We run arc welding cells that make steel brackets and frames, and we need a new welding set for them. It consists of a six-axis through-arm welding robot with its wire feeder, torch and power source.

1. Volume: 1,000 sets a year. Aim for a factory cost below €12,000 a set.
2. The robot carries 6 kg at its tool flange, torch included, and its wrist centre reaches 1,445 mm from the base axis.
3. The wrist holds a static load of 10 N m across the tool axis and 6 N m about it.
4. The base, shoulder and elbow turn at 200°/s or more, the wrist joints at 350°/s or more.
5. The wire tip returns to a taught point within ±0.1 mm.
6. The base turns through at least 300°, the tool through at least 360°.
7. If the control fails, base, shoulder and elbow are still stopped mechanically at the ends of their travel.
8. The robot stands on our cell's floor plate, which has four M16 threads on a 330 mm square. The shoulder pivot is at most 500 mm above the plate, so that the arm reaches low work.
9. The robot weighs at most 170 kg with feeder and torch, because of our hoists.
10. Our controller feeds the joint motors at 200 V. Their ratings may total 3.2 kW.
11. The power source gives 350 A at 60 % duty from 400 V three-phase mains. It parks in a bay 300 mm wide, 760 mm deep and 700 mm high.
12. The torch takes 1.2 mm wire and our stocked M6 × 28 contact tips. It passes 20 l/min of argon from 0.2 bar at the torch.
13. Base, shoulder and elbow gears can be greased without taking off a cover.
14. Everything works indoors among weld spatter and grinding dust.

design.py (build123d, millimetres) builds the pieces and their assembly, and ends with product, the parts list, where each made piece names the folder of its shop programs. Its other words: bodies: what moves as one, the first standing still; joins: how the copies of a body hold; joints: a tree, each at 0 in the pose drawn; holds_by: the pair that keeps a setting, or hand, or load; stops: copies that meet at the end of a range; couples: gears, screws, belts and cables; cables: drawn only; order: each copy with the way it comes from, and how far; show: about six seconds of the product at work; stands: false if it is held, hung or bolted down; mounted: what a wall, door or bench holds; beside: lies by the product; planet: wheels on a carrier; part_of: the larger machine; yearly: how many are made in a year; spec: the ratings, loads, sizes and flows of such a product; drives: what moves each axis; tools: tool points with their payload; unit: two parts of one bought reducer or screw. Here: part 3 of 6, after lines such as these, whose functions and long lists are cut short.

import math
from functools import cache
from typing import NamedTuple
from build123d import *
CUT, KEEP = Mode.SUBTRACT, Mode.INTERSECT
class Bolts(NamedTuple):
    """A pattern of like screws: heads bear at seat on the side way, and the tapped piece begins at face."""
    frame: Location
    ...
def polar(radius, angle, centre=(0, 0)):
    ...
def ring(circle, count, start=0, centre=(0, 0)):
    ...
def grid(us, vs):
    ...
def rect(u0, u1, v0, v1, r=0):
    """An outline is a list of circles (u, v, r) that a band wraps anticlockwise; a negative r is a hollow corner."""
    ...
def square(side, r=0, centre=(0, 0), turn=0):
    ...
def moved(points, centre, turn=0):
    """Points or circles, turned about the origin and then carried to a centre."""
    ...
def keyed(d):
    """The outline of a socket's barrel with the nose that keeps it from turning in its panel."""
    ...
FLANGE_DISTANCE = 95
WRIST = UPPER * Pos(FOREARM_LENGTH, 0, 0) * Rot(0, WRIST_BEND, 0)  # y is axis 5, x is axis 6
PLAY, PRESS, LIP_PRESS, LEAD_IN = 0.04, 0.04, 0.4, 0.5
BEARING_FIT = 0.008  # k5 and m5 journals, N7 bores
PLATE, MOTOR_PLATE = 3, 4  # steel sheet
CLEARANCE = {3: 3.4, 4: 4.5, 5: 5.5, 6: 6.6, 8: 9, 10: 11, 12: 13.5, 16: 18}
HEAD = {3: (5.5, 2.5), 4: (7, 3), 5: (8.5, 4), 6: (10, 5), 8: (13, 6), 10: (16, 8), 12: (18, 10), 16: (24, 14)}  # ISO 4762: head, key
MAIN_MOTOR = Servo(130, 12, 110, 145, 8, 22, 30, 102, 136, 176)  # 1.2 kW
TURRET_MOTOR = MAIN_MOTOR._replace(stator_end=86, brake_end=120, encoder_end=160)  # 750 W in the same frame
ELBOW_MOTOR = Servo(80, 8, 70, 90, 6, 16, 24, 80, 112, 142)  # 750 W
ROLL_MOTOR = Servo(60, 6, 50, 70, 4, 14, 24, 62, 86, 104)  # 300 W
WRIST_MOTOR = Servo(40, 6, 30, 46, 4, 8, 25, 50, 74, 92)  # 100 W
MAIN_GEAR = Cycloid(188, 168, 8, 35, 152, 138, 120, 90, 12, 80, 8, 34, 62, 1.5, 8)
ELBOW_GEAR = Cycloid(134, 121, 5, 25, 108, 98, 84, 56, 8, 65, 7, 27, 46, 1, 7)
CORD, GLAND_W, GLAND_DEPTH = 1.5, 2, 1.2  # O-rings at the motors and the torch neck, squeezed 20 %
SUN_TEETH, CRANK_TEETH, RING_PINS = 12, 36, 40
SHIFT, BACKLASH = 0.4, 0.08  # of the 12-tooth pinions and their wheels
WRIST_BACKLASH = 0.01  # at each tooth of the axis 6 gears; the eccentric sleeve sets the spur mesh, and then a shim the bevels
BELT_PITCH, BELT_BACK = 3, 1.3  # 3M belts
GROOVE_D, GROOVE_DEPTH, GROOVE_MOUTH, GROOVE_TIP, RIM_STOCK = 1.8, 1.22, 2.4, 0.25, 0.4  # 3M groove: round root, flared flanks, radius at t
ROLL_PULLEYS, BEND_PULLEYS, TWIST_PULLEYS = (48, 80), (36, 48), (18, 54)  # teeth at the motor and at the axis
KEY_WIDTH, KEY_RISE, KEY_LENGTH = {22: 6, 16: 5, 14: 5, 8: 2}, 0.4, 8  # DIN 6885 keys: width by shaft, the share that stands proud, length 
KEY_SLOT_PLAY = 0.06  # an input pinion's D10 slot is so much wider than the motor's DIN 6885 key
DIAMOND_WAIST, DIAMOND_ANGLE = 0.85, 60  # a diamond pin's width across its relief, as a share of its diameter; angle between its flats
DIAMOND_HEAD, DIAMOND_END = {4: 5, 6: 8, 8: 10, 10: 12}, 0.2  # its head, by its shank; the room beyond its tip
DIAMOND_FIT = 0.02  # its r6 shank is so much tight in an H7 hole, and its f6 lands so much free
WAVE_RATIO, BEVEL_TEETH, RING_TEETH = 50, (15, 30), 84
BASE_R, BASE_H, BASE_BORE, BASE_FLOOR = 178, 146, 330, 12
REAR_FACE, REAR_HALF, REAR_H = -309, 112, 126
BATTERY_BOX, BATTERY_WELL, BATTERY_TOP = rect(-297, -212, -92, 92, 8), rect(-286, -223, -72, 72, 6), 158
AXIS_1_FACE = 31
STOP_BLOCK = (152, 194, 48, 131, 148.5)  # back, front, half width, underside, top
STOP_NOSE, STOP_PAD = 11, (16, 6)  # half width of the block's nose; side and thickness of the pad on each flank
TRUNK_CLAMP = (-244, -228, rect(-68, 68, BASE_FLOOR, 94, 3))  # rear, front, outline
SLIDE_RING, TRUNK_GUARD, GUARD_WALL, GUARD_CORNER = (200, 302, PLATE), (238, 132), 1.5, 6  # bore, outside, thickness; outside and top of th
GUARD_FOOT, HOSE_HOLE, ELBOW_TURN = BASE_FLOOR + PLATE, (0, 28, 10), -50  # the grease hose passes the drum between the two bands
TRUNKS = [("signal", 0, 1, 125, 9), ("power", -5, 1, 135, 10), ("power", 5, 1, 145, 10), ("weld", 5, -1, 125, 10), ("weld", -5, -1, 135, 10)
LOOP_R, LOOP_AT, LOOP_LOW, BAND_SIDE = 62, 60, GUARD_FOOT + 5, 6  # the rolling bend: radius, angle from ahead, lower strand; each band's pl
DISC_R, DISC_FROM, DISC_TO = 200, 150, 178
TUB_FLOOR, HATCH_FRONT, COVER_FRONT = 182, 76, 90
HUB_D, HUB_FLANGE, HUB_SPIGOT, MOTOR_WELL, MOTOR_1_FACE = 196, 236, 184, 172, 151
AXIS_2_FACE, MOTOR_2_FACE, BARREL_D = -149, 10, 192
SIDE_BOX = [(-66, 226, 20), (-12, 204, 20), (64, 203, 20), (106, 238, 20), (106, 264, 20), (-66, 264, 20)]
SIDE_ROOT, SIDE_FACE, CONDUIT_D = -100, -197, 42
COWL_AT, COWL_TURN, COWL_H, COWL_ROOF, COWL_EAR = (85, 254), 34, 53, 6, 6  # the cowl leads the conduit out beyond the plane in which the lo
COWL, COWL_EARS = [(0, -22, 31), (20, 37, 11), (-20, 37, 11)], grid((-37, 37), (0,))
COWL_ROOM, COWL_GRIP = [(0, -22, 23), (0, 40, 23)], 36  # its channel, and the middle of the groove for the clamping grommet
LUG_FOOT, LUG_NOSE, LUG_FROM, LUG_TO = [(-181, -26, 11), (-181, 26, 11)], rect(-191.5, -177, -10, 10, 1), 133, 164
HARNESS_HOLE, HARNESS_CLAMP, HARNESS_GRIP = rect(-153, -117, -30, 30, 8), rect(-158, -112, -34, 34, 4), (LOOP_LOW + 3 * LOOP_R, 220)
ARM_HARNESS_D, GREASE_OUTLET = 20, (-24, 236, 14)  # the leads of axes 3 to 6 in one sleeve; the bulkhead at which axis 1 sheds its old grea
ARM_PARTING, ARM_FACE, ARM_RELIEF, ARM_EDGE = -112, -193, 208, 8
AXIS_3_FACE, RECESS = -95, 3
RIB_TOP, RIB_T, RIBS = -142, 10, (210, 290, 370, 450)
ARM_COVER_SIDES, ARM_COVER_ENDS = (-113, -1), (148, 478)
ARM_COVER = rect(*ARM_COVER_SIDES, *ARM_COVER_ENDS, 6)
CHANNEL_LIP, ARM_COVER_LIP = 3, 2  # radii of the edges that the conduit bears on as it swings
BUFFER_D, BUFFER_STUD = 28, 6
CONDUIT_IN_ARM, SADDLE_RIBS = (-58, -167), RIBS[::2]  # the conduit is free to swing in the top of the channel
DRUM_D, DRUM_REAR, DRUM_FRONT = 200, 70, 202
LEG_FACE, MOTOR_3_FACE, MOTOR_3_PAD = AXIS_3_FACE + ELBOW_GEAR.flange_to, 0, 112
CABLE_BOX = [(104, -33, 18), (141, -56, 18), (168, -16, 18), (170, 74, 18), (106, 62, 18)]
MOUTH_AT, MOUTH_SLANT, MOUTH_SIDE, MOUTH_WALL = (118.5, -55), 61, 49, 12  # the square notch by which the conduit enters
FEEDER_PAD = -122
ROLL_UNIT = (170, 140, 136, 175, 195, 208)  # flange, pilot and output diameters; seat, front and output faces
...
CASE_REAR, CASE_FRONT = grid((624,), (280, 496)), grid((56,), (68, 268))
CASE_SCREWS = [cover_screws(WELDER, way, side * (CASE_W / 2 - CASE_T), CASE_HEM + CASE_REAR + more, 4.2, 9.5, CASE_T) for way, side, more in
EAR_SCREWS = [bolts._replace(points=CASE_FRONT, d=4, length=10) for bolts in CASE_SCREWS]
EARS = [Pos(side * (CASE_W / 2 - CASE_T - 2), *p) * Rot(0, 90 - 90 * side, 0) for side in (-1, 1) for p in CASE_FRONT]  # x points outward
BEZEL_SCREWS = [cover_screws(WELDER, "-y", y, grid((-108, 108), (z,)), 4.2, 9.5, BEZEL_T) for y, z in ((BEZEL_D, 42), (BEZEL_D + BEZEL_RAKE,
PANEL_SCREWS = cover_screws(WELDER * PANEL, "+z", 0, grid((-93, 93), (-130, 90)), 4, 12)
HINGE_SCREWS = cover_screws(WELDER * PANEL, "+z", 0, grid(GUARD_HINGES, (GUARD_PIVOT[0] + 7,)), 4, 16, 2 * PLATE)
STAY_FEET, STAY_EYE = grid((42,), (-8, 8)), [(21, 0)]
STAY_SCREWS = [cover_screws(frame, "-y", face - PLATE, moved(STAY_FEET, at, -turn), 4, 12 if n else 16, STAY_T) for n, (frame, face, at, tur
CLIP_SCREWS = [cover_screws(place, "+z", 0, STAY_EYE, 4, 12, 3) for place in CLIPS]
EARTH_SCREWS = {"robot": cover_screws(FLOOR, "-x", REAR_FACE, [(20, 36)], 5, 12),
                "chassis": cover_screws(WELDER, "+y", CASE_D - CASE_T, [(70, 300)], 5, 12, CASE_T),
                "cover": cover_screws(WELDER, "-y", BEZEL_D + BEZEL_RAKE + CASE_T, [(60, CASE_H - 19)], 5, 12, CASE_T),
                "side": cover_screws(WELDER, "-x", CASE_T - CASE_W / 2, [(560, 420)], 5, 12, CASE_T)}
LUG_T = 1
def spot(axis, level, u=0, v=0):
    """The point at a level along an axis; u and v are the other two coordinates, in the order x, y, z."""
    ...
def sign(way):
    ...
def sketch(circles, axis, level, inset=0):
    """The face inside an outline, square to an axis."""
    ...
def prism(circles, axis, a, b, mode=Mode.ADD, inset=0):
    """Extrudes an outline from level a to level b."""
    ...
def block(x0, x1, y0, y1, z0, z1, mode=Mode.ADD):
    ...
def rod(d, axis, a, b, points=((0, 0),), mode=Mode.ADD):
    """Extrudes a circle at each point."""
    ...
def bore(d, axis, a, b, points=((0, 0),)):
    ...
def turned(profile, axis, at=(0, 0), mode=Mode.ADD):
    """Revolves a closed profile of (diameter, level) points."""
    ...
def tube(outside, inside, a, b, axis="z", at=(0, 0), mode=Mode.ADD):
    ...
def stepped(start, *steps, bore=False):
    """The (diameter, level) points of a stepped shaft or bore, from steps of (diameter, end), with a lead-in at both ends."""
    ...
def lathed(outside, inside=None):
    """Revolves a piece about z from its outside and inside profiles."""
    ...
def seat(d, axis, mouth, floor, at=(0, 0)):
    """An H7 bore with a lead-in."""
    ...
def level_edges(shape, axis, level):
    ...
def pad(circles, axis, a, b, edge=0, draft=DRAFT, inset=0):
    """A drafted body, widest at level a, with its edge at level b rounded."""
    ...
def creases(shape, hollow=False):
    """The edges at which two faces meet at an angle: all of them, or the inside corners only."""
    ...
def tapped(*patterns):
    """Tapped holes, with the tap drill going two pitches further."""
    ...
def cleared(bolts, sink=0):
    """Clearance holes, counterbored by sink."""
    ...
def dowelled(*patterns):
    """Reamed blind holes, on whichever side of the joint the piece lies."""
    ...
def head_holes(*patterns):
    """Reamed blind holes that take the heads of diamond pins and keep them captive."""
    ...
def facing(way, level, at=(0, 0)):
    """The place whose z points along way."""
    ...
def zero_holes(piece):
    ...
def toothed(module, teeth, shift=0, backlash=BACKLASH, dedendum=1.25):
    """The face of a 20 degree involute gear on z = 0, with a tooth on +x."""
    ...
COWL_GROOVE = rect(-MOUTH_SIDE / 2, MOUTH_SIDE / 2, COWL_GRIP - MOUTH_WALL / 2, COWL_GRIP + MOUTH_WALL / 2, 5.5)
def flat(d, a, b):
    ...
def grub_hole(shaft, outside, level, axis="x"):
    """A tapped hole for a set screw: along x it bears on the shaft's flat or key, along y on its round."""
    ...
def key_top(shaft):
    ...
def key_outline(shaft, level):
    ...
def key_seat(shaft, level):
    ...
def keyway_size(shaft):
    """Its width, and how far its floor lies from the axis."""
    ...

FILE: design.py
def keyway(shaft, a, b):
    width, top = keyway_size(shaft)
    block(0, top, -width / 2, width / 2, a, b, CUT)


MAIN_AXES = {1: (MAIN_GEAR, TURRET_MOTOR, MOTOR_1_FACE - AXIS_1_FACE), 2: (MAIN_GEAR, MAIN_MOTOR, MOTOR_2_FACE - AXIS_2_FACE),
             3: (ELBOW_GEAR, ELBOW_MOTOR, MOTOR_3_FACE - AXIS_3_FACE)}  # reducer, motor, and the motor's distance from the output face
PINION_SCREWS = {1: (5, 40), 2: (5, 80), 3: (4, 35)}


def pinion_profiles(axis):
    gear, motor, distance = MAIN_AXES[axis]
    nose, socket, top = gear.length - 2, distance - motor.shaft_length, distance - 5
    tip, neck, hole = gear.module * (SUN_TEETH + 2 + 2 * SHIFT), math.floor(gear.module * (SUN_TEETH - 2)), CLEARANCE[PINION_SCREWS[axis][0]]
    return (stepped(nose, (tip, nose + gear.face + 3.5), (neck, socket - 3), (motor.shaft + 10, top)),
            [(hole, nose), (hole, socket), (motor.shaft, socket), (motor.shaft, top - LEAD_IN), (motor.shaft + 2 * LEAD_IN, top)])


def key_slot(axis):
    _, motor, distance = MAIN_AXES[axis]
    return [(0, level, (KEY_WIDTH[motor.shaft] + KEY_SLOT_PLAY) / 2) for level in (distance - motor.shaft_length + 6, distance)]


def make_input_pinion(axis):
    gear, motor, _ = MAIN_AXES[axis]
    outside, inside = pinion_profiles(axis)
    with BuildPart() as pinion:
        lathed(outside, inside)
        gash(toothed(gear.module, SUN_TEETH, SHIFT), outside[0][1], outside[2][1])
        prism(key_slot(axis), "x", 0, motor.shaft, CUT)
    return pinion.part


def gash(teeth, a, b):
    """Cuts the gaps between teeth from level a to level b."""
    gaps = Face(Wire.make_circle(teeth.bounding_box().max.X + 2), [teeth.outer_wire()])
    extrude(Pos(0, 0, a) * gaps, b - a, dir=(0, 0, 1), mode=CUT)


def pulley_d(teeth):
    return teeth * BELT_PITCH / math.pi - 0.76


def grooved(teeth):
    """The outline of a 3M pulley: a tip, a root and a tip for each groove."""
    rim = pulley_d(teeth) / 2
    before, after = [(*polar(rim - GROOVE_TIP, side * math.degrees(GROOVE_MOUTH / 2 / rim)), GROOVE_TIP) for side in (-1, 1)]
    groove = [before, (rim - GROOVE_DEPTH + GROOVE_D / 2, 0, -GROOVE_D / 2), after]
    return [circle for k in range(teeth) for circle in moved(groove, (0, 0), (k + 0.5) * 360 / teeth)]


PULLEYS = {"Roll": (ROLL_PULLEYS[1], ROLL_SHAFT, ROLL_BELT), "Bend": (BEND_PULLEYS[1], 25, BEND_BELT), "Twist": (TWIST_PULLEYS[1], CROSS_BEARING[0], TWIST_BELT)}


def pulley_profiles(name):
    teeth, shaft, (a, b) = PULLEYS[name]
    return stepped(a, (pulley_d(teeth) + RIM_STOCK, b)), stepped(a, (shaft, b), bore=True)


def make_pulley(name):
    teeth, shaft, (a, b) = PULLEYS[name]
    with BuildPart() as pulley:
        lathed(*pulley_profiles(name))
        prism(grooved(teeth), "z", a, b, KEEP)
        grub_hole(shaft, pulley_d(teeth), (a + b) / 2)
        if shaft in KEY_WIDTH:
            keyway(shaft, a, b)
        else:
            grub_hole(shaft, pulley_d(teeth), (a + b) / 2, "y")
    return pulley.part


WAVE_END, WAVE_SOCKET = 62, (150, 163)  # the axis 4 wave generator's end
ROLL_SHAFT_PROFILES = (stepped(ROLL_BELT[0], (ROLL_SHAFT - PLAY, DRUM_REAR - 1), (ROLL_SHAFT + BEARING_FIT, DRUM_REAR + ROLL_BEARING[2]), (ROLL_SHAFT + 3, WAVE_SOCKET[0] - 4), (WAVE_END + 10, WAVE_SOCKET[1])),
                       stepped(ROLL_BELT[0], (ROLL_BORE + 1, WAVE_SOCKET[0]), (WAVE_END, WAVE_SOCKET[1]), bore=True))


def make_roll_shaft():
    with BuildPart() as shaft:
        lathed(*ROLL_SHAFT_PROFILES)
        flat(ROLL_SHAFT, *ROLL_BELT)
        for axis in "xy":
            grub_hole(WAVE_END, WAVE_END + 10, sum(WAVE_SOCKET) / 2, axis)
    return shaft.part


ROLL_HUB_PROFILES = (stepped(ROLL_UNIT[5] - RECESS, (ROLL_HUB_D, ROOT_FACE), (ROLL_HUB_SPIGOT - PLAY, ROOT_FACE + RECESS)),
                     stepped(ROLL_UNIT[5] - RECESS, (ROLL_UNIT[2], ROLL_UNIT[5]), (GUIDE_TUBE[0] - 1, ROOT_FACE + RECESS), bore=True))


def make_forearm_hub():
    with BuildPart() as hub:
        lathed(*ROLL_HUB_PROFILES)
        cleared(about_z(ROLL_HUB_SCREWS), 10)
        tapped(about_z(ROOT_BOLTS), DRESS_HOLES["Forearm hub"])
        bore(ROLL_DOWEL.d, "z", ROLL_DOWEL.face, ROOT_FACE, ROLL_DOWEL.points)
        dowelled(about_z(ROOT_DOWEL))
        zero_holes("Forearm hub")
    return hub.part


GUIDE_TUBE_PROFILES = ([(GUIDE_TUBE[0], GUIDE_TUBE[2]), *stepped(GUIDE_TUBE[2], (GUIDE_TUBE[0], ROLL_UNIT[5]), (GUIDE_TUBE[0] - 1 + 2 * PRESS, ROOT_FACE + 2))[2:]],
                       [(GUIDE_TUBE[1], GUIDE_TUBE[2]), (GUIDE_TUBE[1], ROOT_FACE + 2)])
CABLE_LINER_PROFILES = ([(CABLE_LINER[0], level) for level in CABLE_LINER[2:]], stepped(CABLE_LINER[2], CABLE_LINER[1::2], bore=True))
CROSS_NOSE, BEVEL_PIN, BEVEL_PIN_AT = (6, -75, -59), (2, 12), -70  # the bevel pinion's seat, and its cross pin
CROSS_SHAFT_PROFILE = stepped(TWIST_BELT[0], (8 - PLAY / 2, CROSS_BEARINGS[1] - 1), (8 + BEARING_FIT, CROSS_BEARINGS[1] + CROSS_BEARING[2]), (12, CROSS_SEAL_AT - 2),
                              (CROSS_SEAL[0], CROSS_BEARINGS[0]), (8 + BEARING_FIT, CROSS_NOSE[1]), (CROSS_NOSE[0] - PLAY / 2, CROSS_NOSE[2]))
CROSS_SHAFT_PROFILE[8:9] = [(CROSS_SEAL[0], CROSS_BEARINGS[0] - 1.2), (CROSS_SEAL[0] - 0.8, CROSS_BEARINGS[0])]  # the lead-in for the seal's lip
CROSS_KEY, OFFSET_KEY = (CROSS_BEARING[0], TWIST_BELT[0] + 5), (SMALL_BEARING[0], 16)  # shaft, and the middle of its key
SLEEVE_PROFILES = (stepped(SLEEVE_SCREWS.seat, (CROSS_BORES[0][0] - 1, SLEEVE_SCREWS.seat + SLEEVE_FLANGE), (CROSS_BORES[1][0] - PLAY / 2, SLEEVE_END)),
                   stepped(SLEEVE_SCREWS.seat, (CROSS_SEAL[1], CROSS_SEAL_AT + CROSS_SEAL[2]), (CROSS_BEARING[1] - 2, CROSS_BEARINGS[0]), (CROSS_BEARING[1], SLEEVE_END), bore=True))
CIRCLIP_GROOVE = (CROSS_NOSE[1], CROSS_NOSE[1] + CIRCLIP[2] + 0.1)
SLEEVE_GROOVE = (CROSS_BORES[1][0] - 2 * GLAND_DEPTH, SLEEVE_GLAND - GLAND_W / 2, SLEEVE_GLAND + GLAND_W / 2)
OFFSET_SHAFT_PROFILE = stepped(9, (8 - PLAY / 2, BEVEL_BACK), (8 + BEARING_FIT, RING_GEAR[0] - 2), (10, RING_GEAR[0] - 1), (SUN_TEETH + 2 + 2 * SHIFT, RING_GEAR[1] + 1))
RING_GEAR_PROFILES = (stepped(WRIST_REAR + 2, (REAR_SEAL[0], RING_GEAR[0]), (RING_TEETH + 2 - 2 * SHIFT, RING_GEAR[1]), (FLANGE_D, CROSS_ROLLER[3]), (CROSS_ROLLER[0] + BEARING_FIT, CROSS_ROLLER[3] + 5)),
                      stepped(WRIST_REAR + 2, (CABLE_BORE, CROSS_ROLLER[3] + 5), bore=True))
BUSH_END = CROSS_ROLLER[4] - 6.2  # its collar lies between ring gear and tool flange
CABLE_BUSH_PROFILES = (stepped(WRIST_REAR, (CABLE_BORE - 0.15, CROSS_ROLLER[3] + 5), (CABLE_BORE + 5, BUSH_END)), stepped(WRIST_REAR, (CABLE_BORE - 2.8, BUSH_END), bore=True))
FLANGE_PROFILES = (stepped(CROSS_ROLLER[4] - 6, (CROSS_ROLLER[0] - PLAY, CROSS_ROLLER[4]), (FLANGE_D, FLANGE_DISTANCE)),
                   stepped(CROSS_ROLLER[4] - 6, (CABLE_BORE, FLANGE_DISTANCE - RECESS), (FLANGE_PILOT, FLANGE_DISTANCE), bore=True))
CAP_PROFILES = ([*stepped(WRIST_FRONT + 0.5, (WRIST_RING_D, CAP_FRONT))[:2], (WRIST_RING_D, CAP_FRONT - 6), (WRIST_RING_D - 6, CAP_FRONT)],
                stepped(WRIST_FRONT + 0.5, (CROSS_ROLLER[2], CROSS_ROLLER[4]), (CROSS_ROLLER[1] + 2, CAP_FRONT - FRONT_SEAL[2]), (FRONT_SEAL[1], CAP_FRONT), bore=True))
CLAMP_PROFILES = ([*stepped(CLAMP_FROM, (CLAMP_D, CLAMP_TO))[:2], (CLAMP_D, CLAMP_TO - 4), (CLAMP_D - 8, CLAMP_TO)], stepped(CLAMP_FROM, (LINER_D, CLAMP_TO), bore=True))
LINER_PROFILES = (stepped(CLAMP_FROM, (LINER_D + 2 * PRESS, CLAMP_TO)), stepped(CLAMP_FROM, (NECK_SOCKET_D + 0.1, CLAMP_TO), bore=True))  # it insulates the clamp
CLAMP_GRUBS, CLAMP_GRUB = (NECK_SEAL + 9, NECK_SEAL + 20), (6, 6)
INSULATOR_PROFILES = (stepped(INSULATOR_FROM, (NOZZLE_D + 2, NOZZLE_FROM), (NOZZLE_THREAD - 1.4, NOZZLE_FROM + 2), (NOZZLE_THREAD, NOZZLE_FROM + 14)),
                      [(NECK_D + 0.25, INSULATOR_FROM), (NECK_D + 0.25, 0), (COLLAR_THREAD, 0), (COLLAR_THREAD, NOZZLE_FROM + 14)])
NOZZLE_PROFILES = ([(NOZZLE_COLLAR, NOZZLE_FROM), (NOZZLE_COLLAR, 30), (NOZZLE_D, 36), (NOZZLE_D, NOZZLE_END - 26), (NOZZLE_BORE + 3, NOZZLE_END)],
                   [(NOZZLE_THREAD, NOZZLE_FROM), (NOZZLE_THREAD, 29), (NOZZLE_THREAD - FINE, 29), (NOZZLE_THREAD - FINE, 32), (NOZZLE_BORE, 35), (NOZZLE_BORE, NOZZLE_END)])
DIFFUSER_PROFILES = (stepped(-12, (10, -3), (7.6, 0), (COLLAR_THREAD, 16), (11, DIFFUSER_END)), [(5, -12), (5, DIFFUSER_END - 10), (6, DIFFUSER_END - 10), (6, DIFFUSER_END)])
GAS_HOLE, GAS_HOLES, WIRE_D = 2, (21, 27), 1.2
CONTACT_TIP_PROFILES = ([*stepped(DIFFUSER_END - 8, (6, DIFFUSER_END - 2), (4.6, DIFFUSER_END), (8, NOZZLE_END - 8))[:-1], (5, NOZZLE_END - 1)],
                        [(2.5, DIFFUSER_END - 8), (2.5, DIFFUSER_END - 6.5), (1.4, DIFFUSER_END - 6.2), (1.4, NOZZLE_END - 1)])  # M6 x 28


def make_turned(outside, inside=None):
    """Guide tube, cable liner, cable bush, insulator and nozzle have no feature but their profiles."""
    with BuildPart() as piece:
        lathed(outside, inside)
    return piece.part


def about_z(bolts):
    return bolts._replace(way=bolts.way[0] + "z")


def make_cross_shaft():
    with BuildPart() as shaft:
        lathed(CROSS_SHAFT_PROFILE)
        key_seat(*CROSS_KEY)
        bore(BEVEL_PIN[0], "x", -CROSS_NOSE[0], CROSS_NOSE[0], [(0, BEVEL_PIN_AT)])
    return shaft.part


def make_offset_shaft():
    with BuildPart() as shaft:
        lathed(OFFSET_SHAFT_PROFILE)
        gash(toothed(1, SUN_TEETH, SHIFT, WRIST_BACKLASH), RING_GEAR[0] - 1, RING_GEAR[1] + 1)
        key_seat(*OFFSET_KEY)
    return shaft.part


ECCENTRIC_PROFILE = stepped(ECCENTRIC[1], (ECCENTRIC[0] - PLAY / 2, ECCENTRIC[2]))
ECCENTRIC_SEATS = [(ECCENTRIC[1], OFFSET_BEARINGS[0] + SMALL_BEARING[2]), (ECCENTRIC[2], OFFSET_BEARINGS[1])]  # mouth, floor


def make_eccentric_sleeve():
    """It carries the offset shaft. Its set screws rock it 12 degrees either way, which moves the pinion 0.1 into or out of the ring gear."""
    d, start, end = ECCENTRIC
    height, *notch = SETTING_FLAT
    with BuildPart() as sleeve:
        lathed(ECCENTRIC_PROFILE)
        bore(ECCENTRIC_WEB, "z", start, end, [(-THROW, 0)])
        for mouth, floor in ECCENTRIC_SEATS:
            seat(SMALL_BEARING[1] - BEARING_FIT, "z", mouth, floor, (-THROW, 0))
        block(height, d, -d, d, *notch, CUT)
        block(-d, d, -d, -GREASE_FLAT, start, end, CUT)
    return sleeve.part


def make_bearing_sleeve():
    """It holds the cross shaft's fixed bearing and its lip seal; the shim under its flange sets the bevel pinion."""
    with BuildPart() as sleeve:
        lathed(*SLEEVE_PROFILES)
        tube(CROSS_BORES[1][0], *SLEEVE_GROOVE, mode=CUT)
        bore(CIRCLIP[1], "z", *CIRCLIP_GROOVE)
        cleared(about_z(SLEEVE_SCREWS))
    return sleeve.part


def make_wrist_plug():
    with BuildPart() as plug:
        cover_plate(WRIST_PLUG, WRIST_PLUG_SCREWS)
        rod(BEVEL_ROOM - PLAY, "x", WRIST_PLUG_FACE, WRIST_PLUG_FACE + WRIST_PLUG_T, [OFFSET_SHAFT])
        chamfer(level_edges(plug, "x", WRIST_PLUG_FACE + WRIST_PLUG_T), LEAD_IN)
    return plug.part


def make_ring_gear():
    """Of tempered steel: its teeth are cut last, true to the ground spigot, which sits tight in the flange bearing."""
    with BuildPart() as gear:
        lathed(*RING_GEAR_PROFILES)
        gash(Rot(0, 0, 180 / RING_TEETH) * toothed(1, RING_TEETH, -SHIFT, WRIST_BACKLASH), *RING_GEAR)
        bore(FLANGE_SCREWS.d, "z", FLANGE_SCREWS.face, RING_GEAR[0], FLANGE_SCREWS.points)
    return gear.part


def make_tool_flange():
    with BuildPart() as flange:
        lathed(*FLANGE_PROFILES)
        cleared(about_z(FLANGE_SCREWS), 10)
        tapped(about_z(TOOL_SCREWS))
        dowelled(about_z(TOOL_DOWEL))
        zero_holes("Tool flange")
    return flange.part


def make_wrist_cap():
    with BuildPart() as cap:
        lathed(*CAP_PROFILES)
        cleared(about_z(CAP_SCREWS), 10)
    return cap.part


# ================================================================ Torch
def make_torch_mount():
    with BuildPart() as mount:
        prism(MOUNT, "z", FLANGE_DISTANCE, FLANGE_DISTANCE + MOUNT_T)
        rod(FLANGE_PILOT - PLAY, "z", FLANGE_DISTANCE, MOUNT_SPIGOT)
        chamfer(level_edges(mount, "z", MOUNT_SPIGOT), LEAD_IN)
        bore(CABLE_BORE, "z", MOUNT_SPIGOT, FLANGE_DISTANCE + MOUNT_T)
        bore(MOUNT_ROUND.d, "z", FLANGE_DISTANCE, FLANGE_DISTANCE + MOUNT_T, MOUNT_ROUND.points)
        head_holes(about_z(TOOL_DOWEL), about_z(MOUNT_DIAMOND))
        cleared(about_z(TOOL_SCREWS))
        cleared(about_z(MOUNT_SCREWS), 6)
    return mount.part


def make_torch_bracket():
    with BuildPart() as bracket:
        prism(BRACKET, "y", -BRACKET_W / 2, BRACKET_W / 2)
        tapped(MOUNT_SCREWS, HOLDER_SCREWS)
        dowelled(MOUNT_DOWELS, HOLDER_DOWELS)
    return bracket.part


def make_sensor_holder():
    with BuildPart() as holder:
        prism(HOLDER, "z", HOLDER_FROM, HOLDER_TO)
        bore(BOOT_D + SOCKET_PLAY, "z", HOLDER_FROM, HOLDER_TO)
        cleared(about_z(HOLDER_SCREWS), 5)
        bore(HOLDER_ROUND.d, "z", HOLDER_FROM, HOLDER_TO, HOLDER_ROUND.points)
        head_holes(about_z(HOLDER_DIAMOND))
        tapped(about_z(SENSOR_SCREWS))
    return holder.part


def make_neck_clamp():
    with BuildPart() as clamp:
        lathed(*CLAMP_PROFILES)
        bore(CLAMP_GRUB[0], "x", 0, CLAMP_D, grid((0,), CLAMP_GRUBS))
    return clamp.part


def make_clamp_liner():
    with BuildPart() as liner:
        lathed(*LINER_PROFILES)
        bore(CLEARANCE[CLAMP_GRUB[0]], "x", 0, CLAMP_D, grid((0,), CLAMP_GRUBS))
    return liner.part


def along_neck(outside, inside, start, short=0):
    """Sweeps a ring along the torch neck, to short of its end."""
    first = Edge.make_line((start, 0, 0), (NECK_FROM + NECK_LEGS[0], 0, 0))
    bend = Edge.make_three_point_arc(*[(BEND_CENTRE * Rot(0, share * NECK_ANGLE, 0) * Pos(0, 0, NECK_R)).position for share in (0, 0.5, 1)])
    last = Edge.make_line(bend @ 1, bend @ 1 + (bend % 1) * (NECK_LEGS[1] - short))
    section = Face(sketch([(0, 0, outside / 2)], "x", start).outer_wire(), [sketch([(0, 0, inside / 2)], "x", start).outer_wire()])
    sweep(section, path=Wire([first, bend, last]))


def make_torch_neck():
    with BuildPart() as neck:
        along_neck(NECK_D, NECK_D - 2 * NECK_WALL, NECK_FROM)
        chamfer([edge for face in neck.faces().filter_by(GeomType.PLANE) for edge in face.outer_wire().edges()], NECK_CHAMFER)
        bore(NECK_PIN[0], "z", 0, NECK_D, [(NECK_PIN_AT, 0)])
        with Locations(WRIST.inverse() * TIP):
            Hole(5, NECK_THREAD)
    return neck.part


def make_neck_sleeve():
    with BuildPart() as sleeve:
        along_neck(NECK_D + 2 * NECK_JACKET, NECK_D + PLAY, NECK_SOCKET_TO, -INSULATOR_FROM)
    return sleeve.part


def spanner_flats(across, start):
    for side in (-1, 1):
        prism(square(across, 0, (side * across, 0)), "z", start, NOZZLE_END, CUT)


def make_contact_tip():
    with BuildPart() as tip:
        lathed(*CONTACT_TIP_PROFILES)
        spanner_flats(*TIP_FLATS)
    return tip.part


def make_diffuser():
    with BuildPart() as diffuser:
        lathed(*DIFFUSER_PROFILES)
        bore(GAS_HOLE, "x", -10, 10, grid((0,), GAS_HOLES))
        spanner_flats(*DIFFUSER_FLATS)
    return diffuser.part


# ================================================================ Stop, plates and brackets
STOP_FLANK = [(STOP_BLOCK[0] + 1, 1 + PLAY - STOP_BLOCK[2], 1), (165, 2 + PLAY - STOP_BLOCK[2], 2), (176.5, -STOP_NOSE - 3, -3), (STOP_BLOCK[1] - 1, 1 - STOP_NOSE, 1)]
STOP_OUTLINE = STOP_FLANK + [(x, -y, r) for x, y, r in STOP_FLANK[::-1]]
STOP_PADS = [facing(way, sign(way) * STOP_NOSE, (STOP_BLOCK[1] - 1 - STOP_PAD[0] / 2, sum(STOP_BLOCK[3:]) / 2)) for way in ("-y", "+y")]


def make_stop_block():
    """It lies between the shoulders of a notch in the base's rim, which take the blow."""
    with BuildPart() as stop:
        prism(STOP_OUTLINE, "z", *STOP_BLOCK[3:])
        cleared(STOP_SCREWS, 10)
    return stop.part


def make_stop_lug():
    """Its foot is let into the turret's underside, and its nose meets a pad of the stop block a degree past the limit."""
    with BuildPart() as lug:
        prism(LUG_FOOT, "z", DISC_FROM, LUG_TO, inset=PLAY)
        prism(LUG_NOSE, "z", LUG_FROM, DISC_FROM)
        cleared(LUG_SCREWS, 10)
    return lug.part


def shrunk(outline, inset):
    return [(u, v, r - inset) for u, v, r in outline]


BATTERY_LID, ELBOW_PLATE = shrunk(BATTERY_BOX, 1.5), shrunk(CABLE_BOX, 0.5)
TURRET_PLATE = [*shrunk(SIDE_BOX[:4], 3), *moved(COWL[1:], COWL_AT, -COWL_TURN), (60, 287, -6), *shrunk(SIDE_BOX[5:], 3)]
TURRET_WINDOW = moved(COWL_ROOM[:1], COWL_AT, -COWL_TURN)
MOTOR_PLATES = {ROLL_MOTOR: ([(26, -26, 5), (26, 26, 5), (11, 41, 6), (-11, 41, 6), (-26, 26, 5), (-26, -26, 5), (-11, -41, 6), (11, -41, 6)], ROLL_SLOTS),
                WRIST_MOTOR: (rect(-39, 39, -23, 23, 7), WRIST_SLOTS)}
PILOT_PLAY, TENSION_TRAVEL = 0.3, 3


def cover_plate(outline, screws, others=()):
    """A flat cover under its screws, with holes for the screws of what it carries."""
    prism(outline, screws.way, screws.face, screws.seat)
    cleared(screws)
    for other in others:
        bore(CLEARANCE[other.d], other.way, screws.seat, screws.face, other.points)


def make_connector_plate():
    with BuildPart() as plate:
        cover_plate(CONNECTOR_PLATE, CONNECTOR_SCREWS, [EARTH_SCREWS["robot"]])
        for y, z, d in SOCKETS.values():
            prism(moved(keyed(d), (y, z)), "x", REAR_FACE, REAR_FACE - PLATE, CUT, -SOCKET_PLAY / 2)
    return plate.part


def make_battery_lid():
    with BuildPart() as lid:
        cover_plate(BATTERY_LID, LID_SCREWS)
    return lid.part


def make_turret_plate():
    with BuildPart() as plate:
        cover_plate(TURRET_PLATE, SIDE_PLATE_SCREWS, [COWL_SCREWS])
        prism(TURRET_WINDOW, "y", SIDE_FACE, SIDE_FACE - PLATE, CUT)
        prism(moved(keyed(GREASE_OUTLET[2]), GREASE_OUTLET), "y", SIDE_FACE, SIDE_FACE - PLATE, CUT, -SOCKET_PLAY / 2)
    return plate.part


def make_arm_cover():
    """Both ends are rounded on the inside, where the conduit leaves the channel."""
    (low, high), r, outside = ARM_COVER_ENDS, ARM_COVER_LIP, ARM_COVER_SCREWS.seat
    with BuildPart() as cover:
        cover_plate(ARM_COVER, ARM_COVER_SCREWS, STAY_SCREWS[1:3])
        prism([(outside, low, 0), (ARM_FACE - r, low + r, r), (ARM_FACE - r, high - r, r), (outside, high, 0)], "x", *ARM_COVER_SIDES, KEEP)
    return cover.part


def make_elbow_plate():
    with BuildPart() as plate:
        cover_plate(ELBOW_PLATE, ELBOW_PLATE_SCREWS, STAY_SCREWS[3:])
    return plate.part

def make_bearing_retainer():
    with BuildPart() as retainer:
        cover_plate(RETAINER, RETAINER_SCREWS)
        bore(RETAINER_BORE, "x", RETAINER_SCREWS.seat, RETAINER_SCREWS.face)
    return retainer.part


def make_motor_plate(motor):
    """The belt is tensioned by sliding the plate along its slots."""
    outline, slot_points = MOTOR_PLATES[motor]
    with BuildPart() as plate:
        prism(outline, "z", -MOTOR_PLATE, 0)
        bore(motor.pilot + PILOT_PLAY, "z", -MOTOR_PLATE, 0)
        bore(motor.screw, "z", -MOTOR_PLATE, 0, ring(motor.circle, 4, 45))
        slots(slot_points, (CLEARANCE[4] + TENSION_TRAVEL, CLEARANCE[4]), "z", -MOTOR_PLATE, 0)
    return plate.part


def bent(path, t):
    """The outline of sheet of thickness t along a centre line with right-angled bends of inside radius t."""
    ways = [(Vector(b) - Vector(a)).normalized() for a, b in zip(path, path[1:])]
    sides = {}
    for side in (1, -1):
        ends = [Vector(p) + Vector(w.Y, -w.X) * side * t / 2 for p, w in ((path[0], ways[0]), (path[-1], ways[-1]))]
        bends = [(Vector(p) + (b - a) * 1.5 * t, a.cross(b).Z * side) for p, a, b in zip(path[1:], ways, ways[1:])]
        sides[side] = [(ends[0].X, ends[0].Y, 0), *((c.X, c.Y, 2 * t if turn > 0 else -t) for c, turn in bends), (ends[1].X, ends[1].Y, 0)]
    return sides[1] + sides[-1][::-1]


def make_conduit_stay(height):
    tip, riser, heel = STAY_X
    with BuildPart() as stay:
        prism(bent([(heel, STAY_T / 2), (riser, STAY_T / 2), (riser, height - STAY_T / 2), (tip, height - STAY_T / 2)], STAY_T), "y", -STAY_W / 2, STAY_W / 2)
        bore(CLEARANCE[4], "z", 0, height, STAY_FEET + STAY_EYE)
    return stay.part


WIRE_INLET, INSULATOR = (0, -8, 20), rect(FEEDER[0], FEEDER[1] - 40, *FEEDER[2:4], 5)


def make_feeder_shelf():
    middle = FEEDER_PAD + SHELF_T / 2
    with BuildPart() as shelf:
        prism(bent([(SHELF_FRONT, middle), (SHELF_REAR + SHELF_T / 2, middle), (SHELF_REAR + SHELF_T / 2, SHELF_TOP)], SHELF_T), "y", *SHELF_SIDES)
        cleared(SHELF_SCREWS)
        bore(BUSH_HOLE, "z", FEEDER_PAD, FEEDER_FLOOR, FEEDER_SCREWS.points)
        bore(WIRE_INLET[2], "x", SHELF_REAR, SHELF_REAR + SHELF_T, [WIRE_INLET[:2]])
    return shelf.part


def make_feeder_insulator():
    with BuildPart() as sheet:
        prism(INSULATOR, "z", FEEDER_FLOOR - PLATE, FEEDER_FLOOR)
        bore(BUSH_HOLE, "z", FEEDER_PAD, FEEDER_FLOOR, FEEDER_SCREWS.points)
    return sheet.part


def make_battery_board():
    with BuildPart() as board:
        Box(*BOARD, BOARD_T, align=(Align.CENTER, Align.CENTER, Align.MIN))
        bore(3.2, "z", 0, BOARD_T, BOARD_HOLES)
        bore(PEG_HOLE, "z", 0, BOARD_T, [peg for cell in CELLS for peg in moved(CELL_PEGS, cell)])
    return board.part


# ================================================================ Power source
PILOT_HOLE, SHEET_HOLE = 3.2, 4.5  # for 4.2 tapping screws


def slots(centres, size, axis, a, b):
    length, width = size
    faces = [sketch([(u - (length - width) / 2, v, width / 2), (u + (length - width) / 2, v, width / 2)], axis, a) for u, v in centres]
    extrude(faces, b - a, dir=spot(axis, 1), mode=CUT)


def make_welder_chassis():
    half, floor, t = CASE_W / 2 - CASE_T, CASE_FLOOR + CASE_T / 2, CASE_T
    flange, low, high = REAR_FLANGE
    with BuildPart() as chassis:
        prism(bent([(BEZEL_D + t / 2, FRONT_UPSTAND), (BEZEL_D + t / 2, floor), (CASE_D - t / 2, floor), (CASE_D - t / 2, CASE_H - 2)], t), "x", 3 * t - half, half - 3 * t)
        prism(bent([(t / 2 - half, UPSTAND), (t / 2 - half, floor), (half - t / 2, floor), (half - t / 2, UPSTAND)], t), "y", BEZEL_D + 3 * t, CASE_D - 3 * t)
        prism(bent([(t / 2 - half, CASE_D - flange), (t / 2 - half, CASE_D - t / 2), (half - t / 2, CASE_D - t / 2), (half - t / 2, CASE_D - flange)], t), "z", low, high)
        bore(PILOT_HOLE, "x", -half, half, CASE_HEM + CASE_REAR)
        bore(PILOT_HOLE, "y", BEZEL_D, BEZEL_D + t, BEZEL_SCREWS[0].points)
        for screws in (SINK_SCREWS, *COIL_SCREWS.values(), FAN_SCREWS, CONTROL_SCREWS, CURRENT_SCREWS, FOOT_SCREWS, EARTH_SCREWS["chassis"]):
            cleared(screws)
        slots(FAN_SLOTS, FAN_SLOT, "y", CASE_D - t, CASE_D)
        prism(moved(keyed(INLET), INLET_AT), "y", CASE_D - t, CASE_D, CUT, -SOCKET_PLAY / 2)
    return chassis.part


def rake(z):
    """How far the front has leant back at a height."""
    return max(z - BEZEL_KNEE, 0) * BEZEL_RAKE / (CASE_H - BEZEL_KNEE)


HEM, EAVES = CASE_FLOOR + 2, CASE_H - 3 * CASE_T
CASE_SIDE = [(BEZEL_D, HEM, 0), (CASE_D, HEM, 0), (CASE_D, EAVES, 0), (BEZEL_D + rake(EAVES), EAVES, 0), (BEZEL_D, BEZEL_KNEE, 0)]


def make_welder_cover():
    half, top, front, t = CASE_W / 2, CASE_H - CASE_T / 2, BEZEL_D + BEZEL_RAKE, CASE_T
    with BuildPart() as cover:
        prism(bent([(1.5 * t - half, LIP[1]), (1.5 * t - half, top), (half - t / 2, top), (half - t / 2, HEM)], t), "y", front + 3 * t, CASE_D)
        prism(CASE_SIDE, "x", half - t, half)
        prism(bent([(front + t / 2, LIP[1]), (front + t / 2, top), (front + 10, top)], t), "x", -LIP[0], LIP[0])
        slots(SIDE_VENTS, VENT, "x", 0, half)
        bore(SHEET_HOLE, "x", 0, half, CASE_SCREWS[1].points + CASE_FRONT)
        bore(PILOT_HOLE, "x", 0, -half, CASE_SEAM)
        bore(PILOT_HOLE, "y", front, front + t, BEZEL_SCREWS[1].points)
        cleared(HANDLE_SCREWS)
        cleared(EARTH_SCREWS["cover"])
    return cover.part


def make_handle_strap():
    with BuildPart() as strap:
        prism(STRAP, "z", 0, STRAP_T)
        bore(CLEARANCE[HANDLE_SCREWS.d], "z", 0, STRAP_T, STRAP_HOLES)
    return strap.part


def make_welder_side():
    outer, inner = CASE_SCREWS[0].seat, CASE_SCREWS[0].face
    with BuildPart() as side:
        prism(CASE_SIDE, "x", outer, inner)
        slots(SIDE_VENTS, VENT, "x", outer, inner)
        bore(SHEET_HOLE, "x", outer, inner, CASE_SCREWS[0].points + CASE_FRONT)
        cleared(EARTH_SCREWS["side"])
    return side.part


@cache
def bezel_body(wall=0, past=0):
    """The bezel's outside, or with a wall the room inside it; past carries it on behind the parting."""
    half, slope, back = CASE_W / 2 - wall, math.tan(math.radians(2)), BEZEL_D - 0.5 + past
    with BuildPart() as body:
        sections = []
        for z in (0, BEZEL_KNEE, CASE_H + 20):
            y, nose = rake(z), wall
            right = [(half - 22 + wall / 2, y + nose + 6, 6), (half - 7, y + 18 + nose / 2, 6), (half + past * slope, y + back, 0)]
            sections.append(sketch(right + [(-u, v, r) for u, v, r in right[::-1]], "z", z))
        loft(sections, ruled=True)
        low, high = CASE_FLOOR + wall, CASE_H - wall
        prism([(-10, low + 50 * slope, 0), (240, low - 200 * slope, 0), (240, high + 70 * slope, 0), (-10, high - 180 * slope, 0)], "x", -CASE_W, CASE_W, KEEP)
        floor, *_, top = body.faces().sort_by(Axis.Z)
        fillet([edge for face in (floor, top) for edge in face.edges().sort_by(Axis.Y)[:-1]], BEZEL_FILLET + BEZEL_T - wall)
    return body.part


def bezel_wells(wall=0):
    """The four screw wells, or with a wall the pockets in them."""
    return [pad([(*p, 9.5 - wall)], "y", rake(p[1]) + (-12 if wall else -8), screws.face - (BEZEL_T if wall else 0)) for screws in BEZEL_SCREWS for p in screws.points]


def ear():
    return pad(rect(-2.2, 2.2, -9, 9, 1.5), "y", -48, 8, draft=1)


@cache
def bezel_ears():
    """They reach back under the case's sides, which are screwed to clip nuts on them."""
    return [place * ear() & bezel_body(1, 30) for place in EARS]


@cache
def bezel_openings():
    """What the cavity's steel forms: the panel window, the sockets' holes, two blanked holes and the screw wells."""
    with BuildPart() as openings:
        add([pad(PANEL_WINDOW, "y", 0, BEZEL_RAKE + 10, draft=1), pad(SWITCH, "y", -1, 5, draft=1)])
        add([pad(moved(keyed(FRONT_SOCKET), p), "y", -1, 5, draft=1, inset=-0.3) for p in OUTPUTS + CONTROL_SOCKETS])
        add([pad([(*p, 14)], "y", -1, 1, draft=20) for p in BLANKS])
        add(bezel_wells(2.5))
        for screws in (*BEZEL_SCREWS, SWITCH_SCREWS):
            rod(SHEET_HOLE, "y", screws.seat, screws.face, screws.points)
    return openings.part


@cache
def bezel_room():
    walls, wells = bezel_body(BEZEL_T, 20).shell(), bezel_wells()
    with BuildPart() as room:
        add(bezel_body(BEZEL_T, 20))
        add(wells, mode=CUT)
        fillet([edge for edge in creases(room.part) if walls.distance_to(edge @ 0.5) < 0.01 and any(well.distance_to(edge @ 0.5) < 0.01 for well in wells)], BEZEL_FILLET)
        add(bezel_ears(), mode=CUT)
    return room.part


@cache
def bezel_moulding():
    with BuildPart() as bezel:
        add(bezel_body())
        add([well & bezel_body(1, 20) for well in bezel_wells()] + bezel_ears())
        add(bezel_room(), mode=CUT)
        add(bezel_openings(), mode=CUT)
    return bezel.part


def make_bezel():
    with BuildPart() as bezel:
        add(bezel_moulding())
        with Locations([PANEL * Pos(*p) for p in PANEL_SCREWS.points + HINGE_SCREWS.points]):
            Hole(SHEET_HOLE / 2, 2 * BEZEL_T)
        bore(SHEET_HOLE, "x", -CASE_W, CASE_W, CASE_FRONT)
    return bezel.part


def make_operator_panel():
    with BuildPart() as panel:
        prism(PANEL_OUTLINE, "z", 0, PLATE)
        with BuildSketch():
            with Locations(KEYS):
                RectangleRounded(KEY, KEY, 1)
            with Locations(DISPLAYS):
                RectangleRounded(*DISPLAY, 1)
        extrude(amount=PLATE, mode=CUT)
        bore(DIAL_HOLE, "z", 0, PLATE, [DIAL])
        bore(SHEET_HOLE, "z", 0, PLATE, PANEL_SCREWS.points + HINGE_SCREWS.points)
    return panel.part


def guard_body(wall=0):
    return pad(GUARD, "z", PLATE, GUARD_TOP - wall, 3 - wall, draft=3, inset=wall)


def make_panel_guard():
    """The clear flap that keeps spatter off the panel."""
    with BuildPart() as guard:
        add(guard_body())
        add(guard_body(GUARD_T), mode=CUT)
    return guard.part


def make_panel_board():
    with BuildPart() as board:
        Box(*PANEL_BOARD, BOARD_T, align=(Align.CENTER, Align.CENTER, Align.MIN))
    return board.part


def sink_section():
    """Fins hang from the base between two thick legs."""
    half, root = SINK_W / 2, SINK_TOP - SINK_BASE
    step = (SINK_W - 2 * SINK_BASE + FIN_T) / (SINK_FINS + 1)
    gaps = [p for k in range(SINK_FINS + 1) for x in [SINK_BASE - half + k * step]
            for p in ((x, CASE_INSIDE + 4 * (k > 0)), (x, root), (x + step - FIN_T, root), (x + step - FIN_T, CASE_INSIDE + 4 * (k < SINK_FINS)))]
    return [(-half, CASE_INSIDE), *gaps, (half, CASE_INSIDE), (half, SINK_TOP), (-half, SINK_TOP)]


POST_STUDS = Bolts(WELDER, "+z", SINK_TOP, SINK_TOP, BUS_POSTS, 6, 7)


def make_heat_sink():
    with BuildPart() as sink:
        prism([(*p, 0) for p in sink_section()], "y", SINK_FROM, SINK_TO)
        tapped(SINK_SCREWS, MODULE_SCREWS, POST_STUDS)
    return sink.part


BUS_LAYERS = {  # underside, thickness, how far its edge stands back, and its holes by diameter
    "Minus bus": (TERMINAL_TOP, BUS_T, BUS_MARGIN, {CLEARANCE[5]: POLES["Minus"] + BUS_POSTS, BUS_CLEAR: POLES["Plus"] + [BUS_WINDOW]}),
    "Bus insulator": (TERMINAL_TOP + BUS_T, BUS_GAP, 0, {BUS_SPACER + 0.5: POLES["Minus"] + POLES["Plus"] + BUS_POSTS + [BUS_WINDOW]}),
    "Plus bus": (BUS_TOP - BUS_T, BUS_T, BUS_MARGIN, {CLEARANCE[5]: POLES["Plus"], BUS_CLEAR: POLES["Minus"] + BUS_POSTS + [BUS_WINDOW]})}
BUS_SPACERS = [(*p, level) for pole, level in (("Minus", TERMINAL_TOP + BUS_T), ("Plus", TERMINAL_TOP)) for p in POLES[pole]]


def make_bus_layer(name):
    level, thickness, margin, holes = BUS_LAYERS[name]
    with BuildPart() as layer:
        prism(BUS, "z", level, level + thickness, inset=margin)
        for d, points in holes.items():
            bore(d, "z", level, level + thickness, points)
    return layer.part


# ================================================================ Standard parts
@cache
def make_screw(d, length):
    """ISO 4762 cap screw; 4.2 is a pan-head tapping screw."""
    head, key = HEAD.get(d, (8, 3))
    high = d if d in HEAD else 3.4
    with BuildPart() as screw:
        turned([(0, -length), (0.8 * d, -length), (d, 0.1 * d - length), (d, 0), (head, 0), (head, 0.9 * high), (0.9 * head, high), (0, high)], "z")
        prism([(*p, 0) for p in ring(key / math.cos(math.pi / 6), 6)], "z", 0.45 * high, high, CUT)
    return screw.part


@cache
def make_set_screw(d, length):
    with BuildPart() as screw:
        turned([(0, -length), (0.7 * d, -length), (d, 0.15 * d - length), (d, 0), (0, 0)], "z")
        prism([(*p, 0) for p in ring(d / 2 / math.cos(math.pi / 6), 6)], "z", -d / 2, 0, CUT)
    return screw.part


@cache
def make_lock_nut(d):
    flats, hexagon, height = {4: (7, 3.2, 5), 5: (8, 4.7, 6.2)}[d]  # ISO 10511
    with BuildPart() as nut:
        prism([(*p, 0) for p in ring(flats / math.cos(math.pi / 6), 6)], "z", 0, hexagon)
        rod(flats - 0.5, "z", hexagon, height)
        bore(d, "z", 0, height)
    return nut.part


@cache
def make_clip_nut():
    with BuildPart() as nut:
        prism(rect(-2, 2, -7, 8.6, 0.3), "z", -6, 6)
        rod(7, "x", -2, -5.5)
        add(ear(), mode=CUT)
        bore(SHEET_HOLE, "x", 0, 2)
        bore(EAR_SCREWS[0].d, "x", 0, -5.5)
    return nut.part


def make_earth_lug():
    with BuildPart() as lug:
        prism([(0, 0, 4.5), (13, 0, 2.5)], "z", 0, LUG_T)
        rod(4.4, "x", 8, 14, [(0, 2.5)])
        bore(5.3, "z", 0, LUG_T)
    return lug.part


def make_insulating_bush():
    """It passes through the shelf and on into the insulating sheet."""
    with BuildPart() as bush:
        lathed([(16, -BUSH_T), (16, 0), (BUSH_HOLE - 0.4, 0), (BUSH_HOLE - 0.4, SHELF_T + PLATE - 0.4)], [(6.2, -BUSH_T), (6.2, SHELF_T + PLATE - 0.4)])
    return bush.part


def make_inlet_bush():
    """It leads the live wire through the shelf, and its collar lies between shelf and feeder."""
    d = WIRE_INLET[2]
    with BuildPart() as bush:
        lathed(stepped(-SHELF_T - 8, (d - 0.2, 0), (d + 10, 3.8)), stepped(-SHELF_T - 8, (6, 3.8), bore=True))
    return bush.part


def make_guide_bush():
    """It rounds the guide tube's mouth for the leads that turn into it."""
    (d, inside, end), (outside, radius) = GUIDE_TUBE, GUIDE_BUSH
    with BuildPart() as bush:
        tube(outside, inside, end - radius - 1, end + 5)
        fillet(min(level_edges(bush, "z", end - radius - 1), key=lambda edge: edge.length), radius)
        bore(d - 2 * PRESS, "z", end, end + 5)
    return bush.part


def make_key():
    shaft = CROSS_KEY[0]
    with BuildPart() as key:
        prism(key_outline(shaft, 0), "x", key_top(shaft) - KEY_WIDTH[shaft], key_top(shaft))
    return key.part


@cache
def make_dowel(d, length):
    with BuildPart() as dowel:
        turned([(0, 0), (0.8 * d, 0), (d, 0.1 * d), (d, length - 0.1 * d), (0.8 * d, length), (0, length)], "z")
    return dowel.part


@cache
def make_diamond_pin(d, length):
    """Its shank is pressed in up to the head, on which four flats leave two lands, toward +y and -y."""
    shank, head, shoulder = d + DIAMOND_FIT, DIAMOND_HEAD[d] - DIAMOND_FIT, length / 2
    waist = DIAMOND_WAIST * head / 2
    tip = waist / math.tan(math.radians(DIAMOND_ANGLE / 2))
    with BuildPart() as pin:
        lathed(stepped(0, (shank, shoulder), (head, length)))
        with BuildSketch(Plane.XY.offset(shoulder)):
            Circle(head)
            Polygon((waist, 0), (0, tip), (-waist, 0), (0, -tip), mode=CUT)
        extrude(amount=length - shoulder, mode=CUT)
    return pin.part


def make_grease_elbow():
    with BuildPart() as elbow:
        lathed([(INLET_THREAD.d, -INLET_THREAD.length), (INLET_THREAD.d, 0), (11, 0), (11, 12)])
        rod(6, "y", 0, -14, [(0, 7)])
        bore(3, "z", -INLET_THREAD.length, 9)
        bore(3, "y", 0, -14, [(0, 7)])
    return elbow.part


def make_hose_nipple():
    with BuildPart() as nipple:
        lathed(stepped(-PORTS["hub"].length, (PORTS["hub"].d, 0), (10, 16)))
        prism([(*p, 0) for p in ring(4.6, 6)], "z", -PORTS["hub"].length, 16, CUT)
    return nipple.part


def make_trunk_clamp():
    """It holds the harness to the base's floor, so that axis 1 doesn't pull at the sockets."""
    rear, front, outline = TRUNK_CLAMP
    with BuildPart() as clamp:
        prism(outline, "x", rear, front)
        for name, (y, z, _) in SOCKETS.items():
            prism([(y + offset, z, d / 2) for socket, offset, _, _, d in TRUNKS if socket == name] or [(y, z, INLET_THREAD.d / 2)], "x", rear, front, CUT)
        cleared(TRUNK_SCREWS, REAR_H)
    return clamp.part


def make_slide_ring():
    """The bands roll on it, off the cast floor."""
    inside, outside, _ = SLIDE_RING
    with BuildPart() as slide:
        tube(outside, inside, BASE_FLOOR, GUARD_FOOT)
        cleared(GUARD_SCREWS)
    return slide.part


def make_trunk_guard():
    """A standing drum that guides the bands, and keeps them off the turning hub and its bolts."""
    d, top = TRUNK_GUARD
    with BuildPart() as guard:
        rod(d, "z", GUARD_FOOT, top)
        fillet(level_edges(guard, "z", GUARD_FOOT), GUARD_CORNER)
        offset(amount=-GUARD_WALL, openings=guard.faces().sort_by(Axis.Z)[-1])
        bore(SLIDE_RING[0], "z", GUARD_FOOT, top)
        bore(HOSE_HOLE[2], "x", 0, -d, [HOSE_HOLE[:2]])
        cleared(GUARD_SCREWS)
    return guard.part


def make_harness_clamp():
    """It grips both bands above the turret's floor; its mouth flares, so that they leave it at their rolling radius."""
    grip, top = HARNESS_GRIP
    with BuildPart() as clamp:
        prism(HARNESS_CLAMP, "z", TUB_FLOOR, top)
        prism([(*p, 7) for p in HARNESS_SCREWS.points], "z", TUB_FLOOR, HARNESS_SCREWS.seat)
        loft([sketch(rect(-152, -118, -half, half, 3), "z", level) for half, level in ((18, TUB_FLOOR), (12, grip))], mode=CUT)
        for _, _, side, radius, d in TRUNKS:
            bore(d - LIP_PRESS, "z", grip, top, [(-radius, side * BAND_SIDE)])
        cleared(HARNESS_SCREWS)
    return clamp.part


def make_conduit_grommet():
    with BuildPart() as grommet:
        prism(COWL_GROOVE, "z", -LIP_PRESS, MOUTH_SIDE + LIP_PRESS)
        bore(CONDUIT_D, "y", 0, 2 * COWL_GRIP, [(0, MOUTH_SIDE / 2)])
    return grommet.part


def make_conduit_saddle():
    x, y = CONDUIT_IN_ARM
    with BuildPart() as saddle:
        prism([(x, y, CONDUIT_D / 2 + 2), (x + 22, RIB_TOP - 1, 1), (x - 22, RIB_TOP - 1, 1)], "z", -6, 6)
        prism(rect(x - 38, x + 38, -6, 6, 4), "y", RIB_TOP, SADDLE_SCREWS.seat)
        bore(CONDUIT_D, "z", -6, 6, [CONDUIT_IN_ARM])
        cleared(SADDLE_SCREWS._replace(points=moved(SADDLE_SCREWS.points[::2], (0, -SADDLE_RIBS[0]))))
    return saddle.part


def make_conduit_insert():
    """A split rubber block that the elbow plate squeezes round the conduit's end."""
    with BuildPart() as insert:
        prism(square(MOUTH_SIDE + LIP_PRESS, 1), "z", -MOUTH_WALL / 2, MOUTH_WALL / 2)
        bore(CONDUIT_D, "z", -MOUTH_WALL, MOUTH_WALL)
    return insert.part


@cache
def make_ring(inside, outside, width):
    """A bearing ring, a ring nut, a shim or, with no bore, a thrust pad."""
    with BuildPart() as piece:
        tube(outside, inside, 0, width)
    return piece.part


@cache
def make_lip_seal(shaft, outside, width):
    """Its back is z = 0, and it is drawn free: its lip in the shaft and its rim in the bore."""
    section = [(0.2, 0), (1, 0), (1, 1), (0.75, 1), (0.75, 0.3), (0.45, 0.3), (0.3, 1), (0.1, 1)]
    with BuildPart() as seal:
        turned([*((shaft + u * (outside + LIP_PRESS - shaft), v * width) for u, v in section), (shaft - 2 * LIP_PRESS, 0.75 * width)], "z")
    return seal.part


def make_circlip():
    inside, outside, thickness = CIRCLIP
    with BuildPart() as clip:
        tube(outside, inside, 0, thickness)
        block(0, outside, -2.5, 2.5, 0, thickness, CUT)
    return clip.part


def make_inner_ring(inside, outside, width):
    return make_ring(inside, inside + 0.32 * (outside - inside), width)


def make_outer_ring(inside, outside, width):
    return make_ring(inside + 0.32 * (outside - inside) + 2 * PLAY, outside, width)


@cache
def make_buffer(height):
    with BuildPart() as buffer:
        rod(BUFFER_D, "z", 0, height)
        fillet(level_edges(buffer, "z", height), 4)
        rod(BUFFER_STUD, "z", -10, 0)
    return buffer.part


def make_stop_pad():
    with BuildPart() as cushion:
        prism(square(STOP_PAD[0], 1), "z", 0, STOP_PAD[1])
    return cushion.part


def make_conduit_clip():
    with BuildPart() as clip:
        tube(HOSE_D + 4.4, HOSE_D + 0.4, -9, 9, "y", (0, HOSE_LIFT))
        block(0, STAY_EYE[0][0] + 6, -9, 9, 0, 3)
        bore(HOSE_D + 0.4, "y", -9, 9, [(0, HOSE_LIFT)])
        cleared(CLIP_SCREWS[0])
    return clip.part


def make_socket(d, wall, front=24, face=8):
    """A keyed panel socket with a threaded barrel; the panel lies between z = -wall and 0."""
    with BuildPart() as socket:
        turned([(0, -wall - 12), (d, -wall - 12), (d, 0), (d + face, 0), (d + face, 5), (d + face - 5, 7), (d + face - 6, front), (0.7 * d, front), (0.7 * d, 6), (0, 6)], "z")
        block(-1, 1, 0.28 * d, 0.4 * d, 6, front - 1)
        prism([(0, 0, 2), keyed(d)[2]], "z", 0, 0.2 - wall)
    return socket.part


def make_control_socket():
    """A socket with its fluted dust cap screwed on."""
    with BuildPart() as socket:
        add(make_socket(FRONT_SOCKET, BEZEL_T, 18, 18))
        add(pad([(0, 0, 23.5)], "z", 8, 21, 2))
        bore(5, "z", 8, 21, ring(49, 12))
    return socket.part


def make_grommet(d, wall, holes, catch=0.8):
    """A split rubber insert that grips cables in a wall; its collar lies on z = 0."""
    with BuildPart() as grommet:
        turned([(0, -wall - 3), (d - 1, -wall - 3), (d + LIP_PRESS + 2 * catch, -wall - 0.2), (d + LIP_PRESS, -wall), (d + LIP_PRESS, 0), (d + 6, 0), (d + 4, 3), (0, 3)], "z")
        for x, y, size in holes:
            bore(size, "z", -wall - 3, 3, [(x, y)])
    return grommet.part
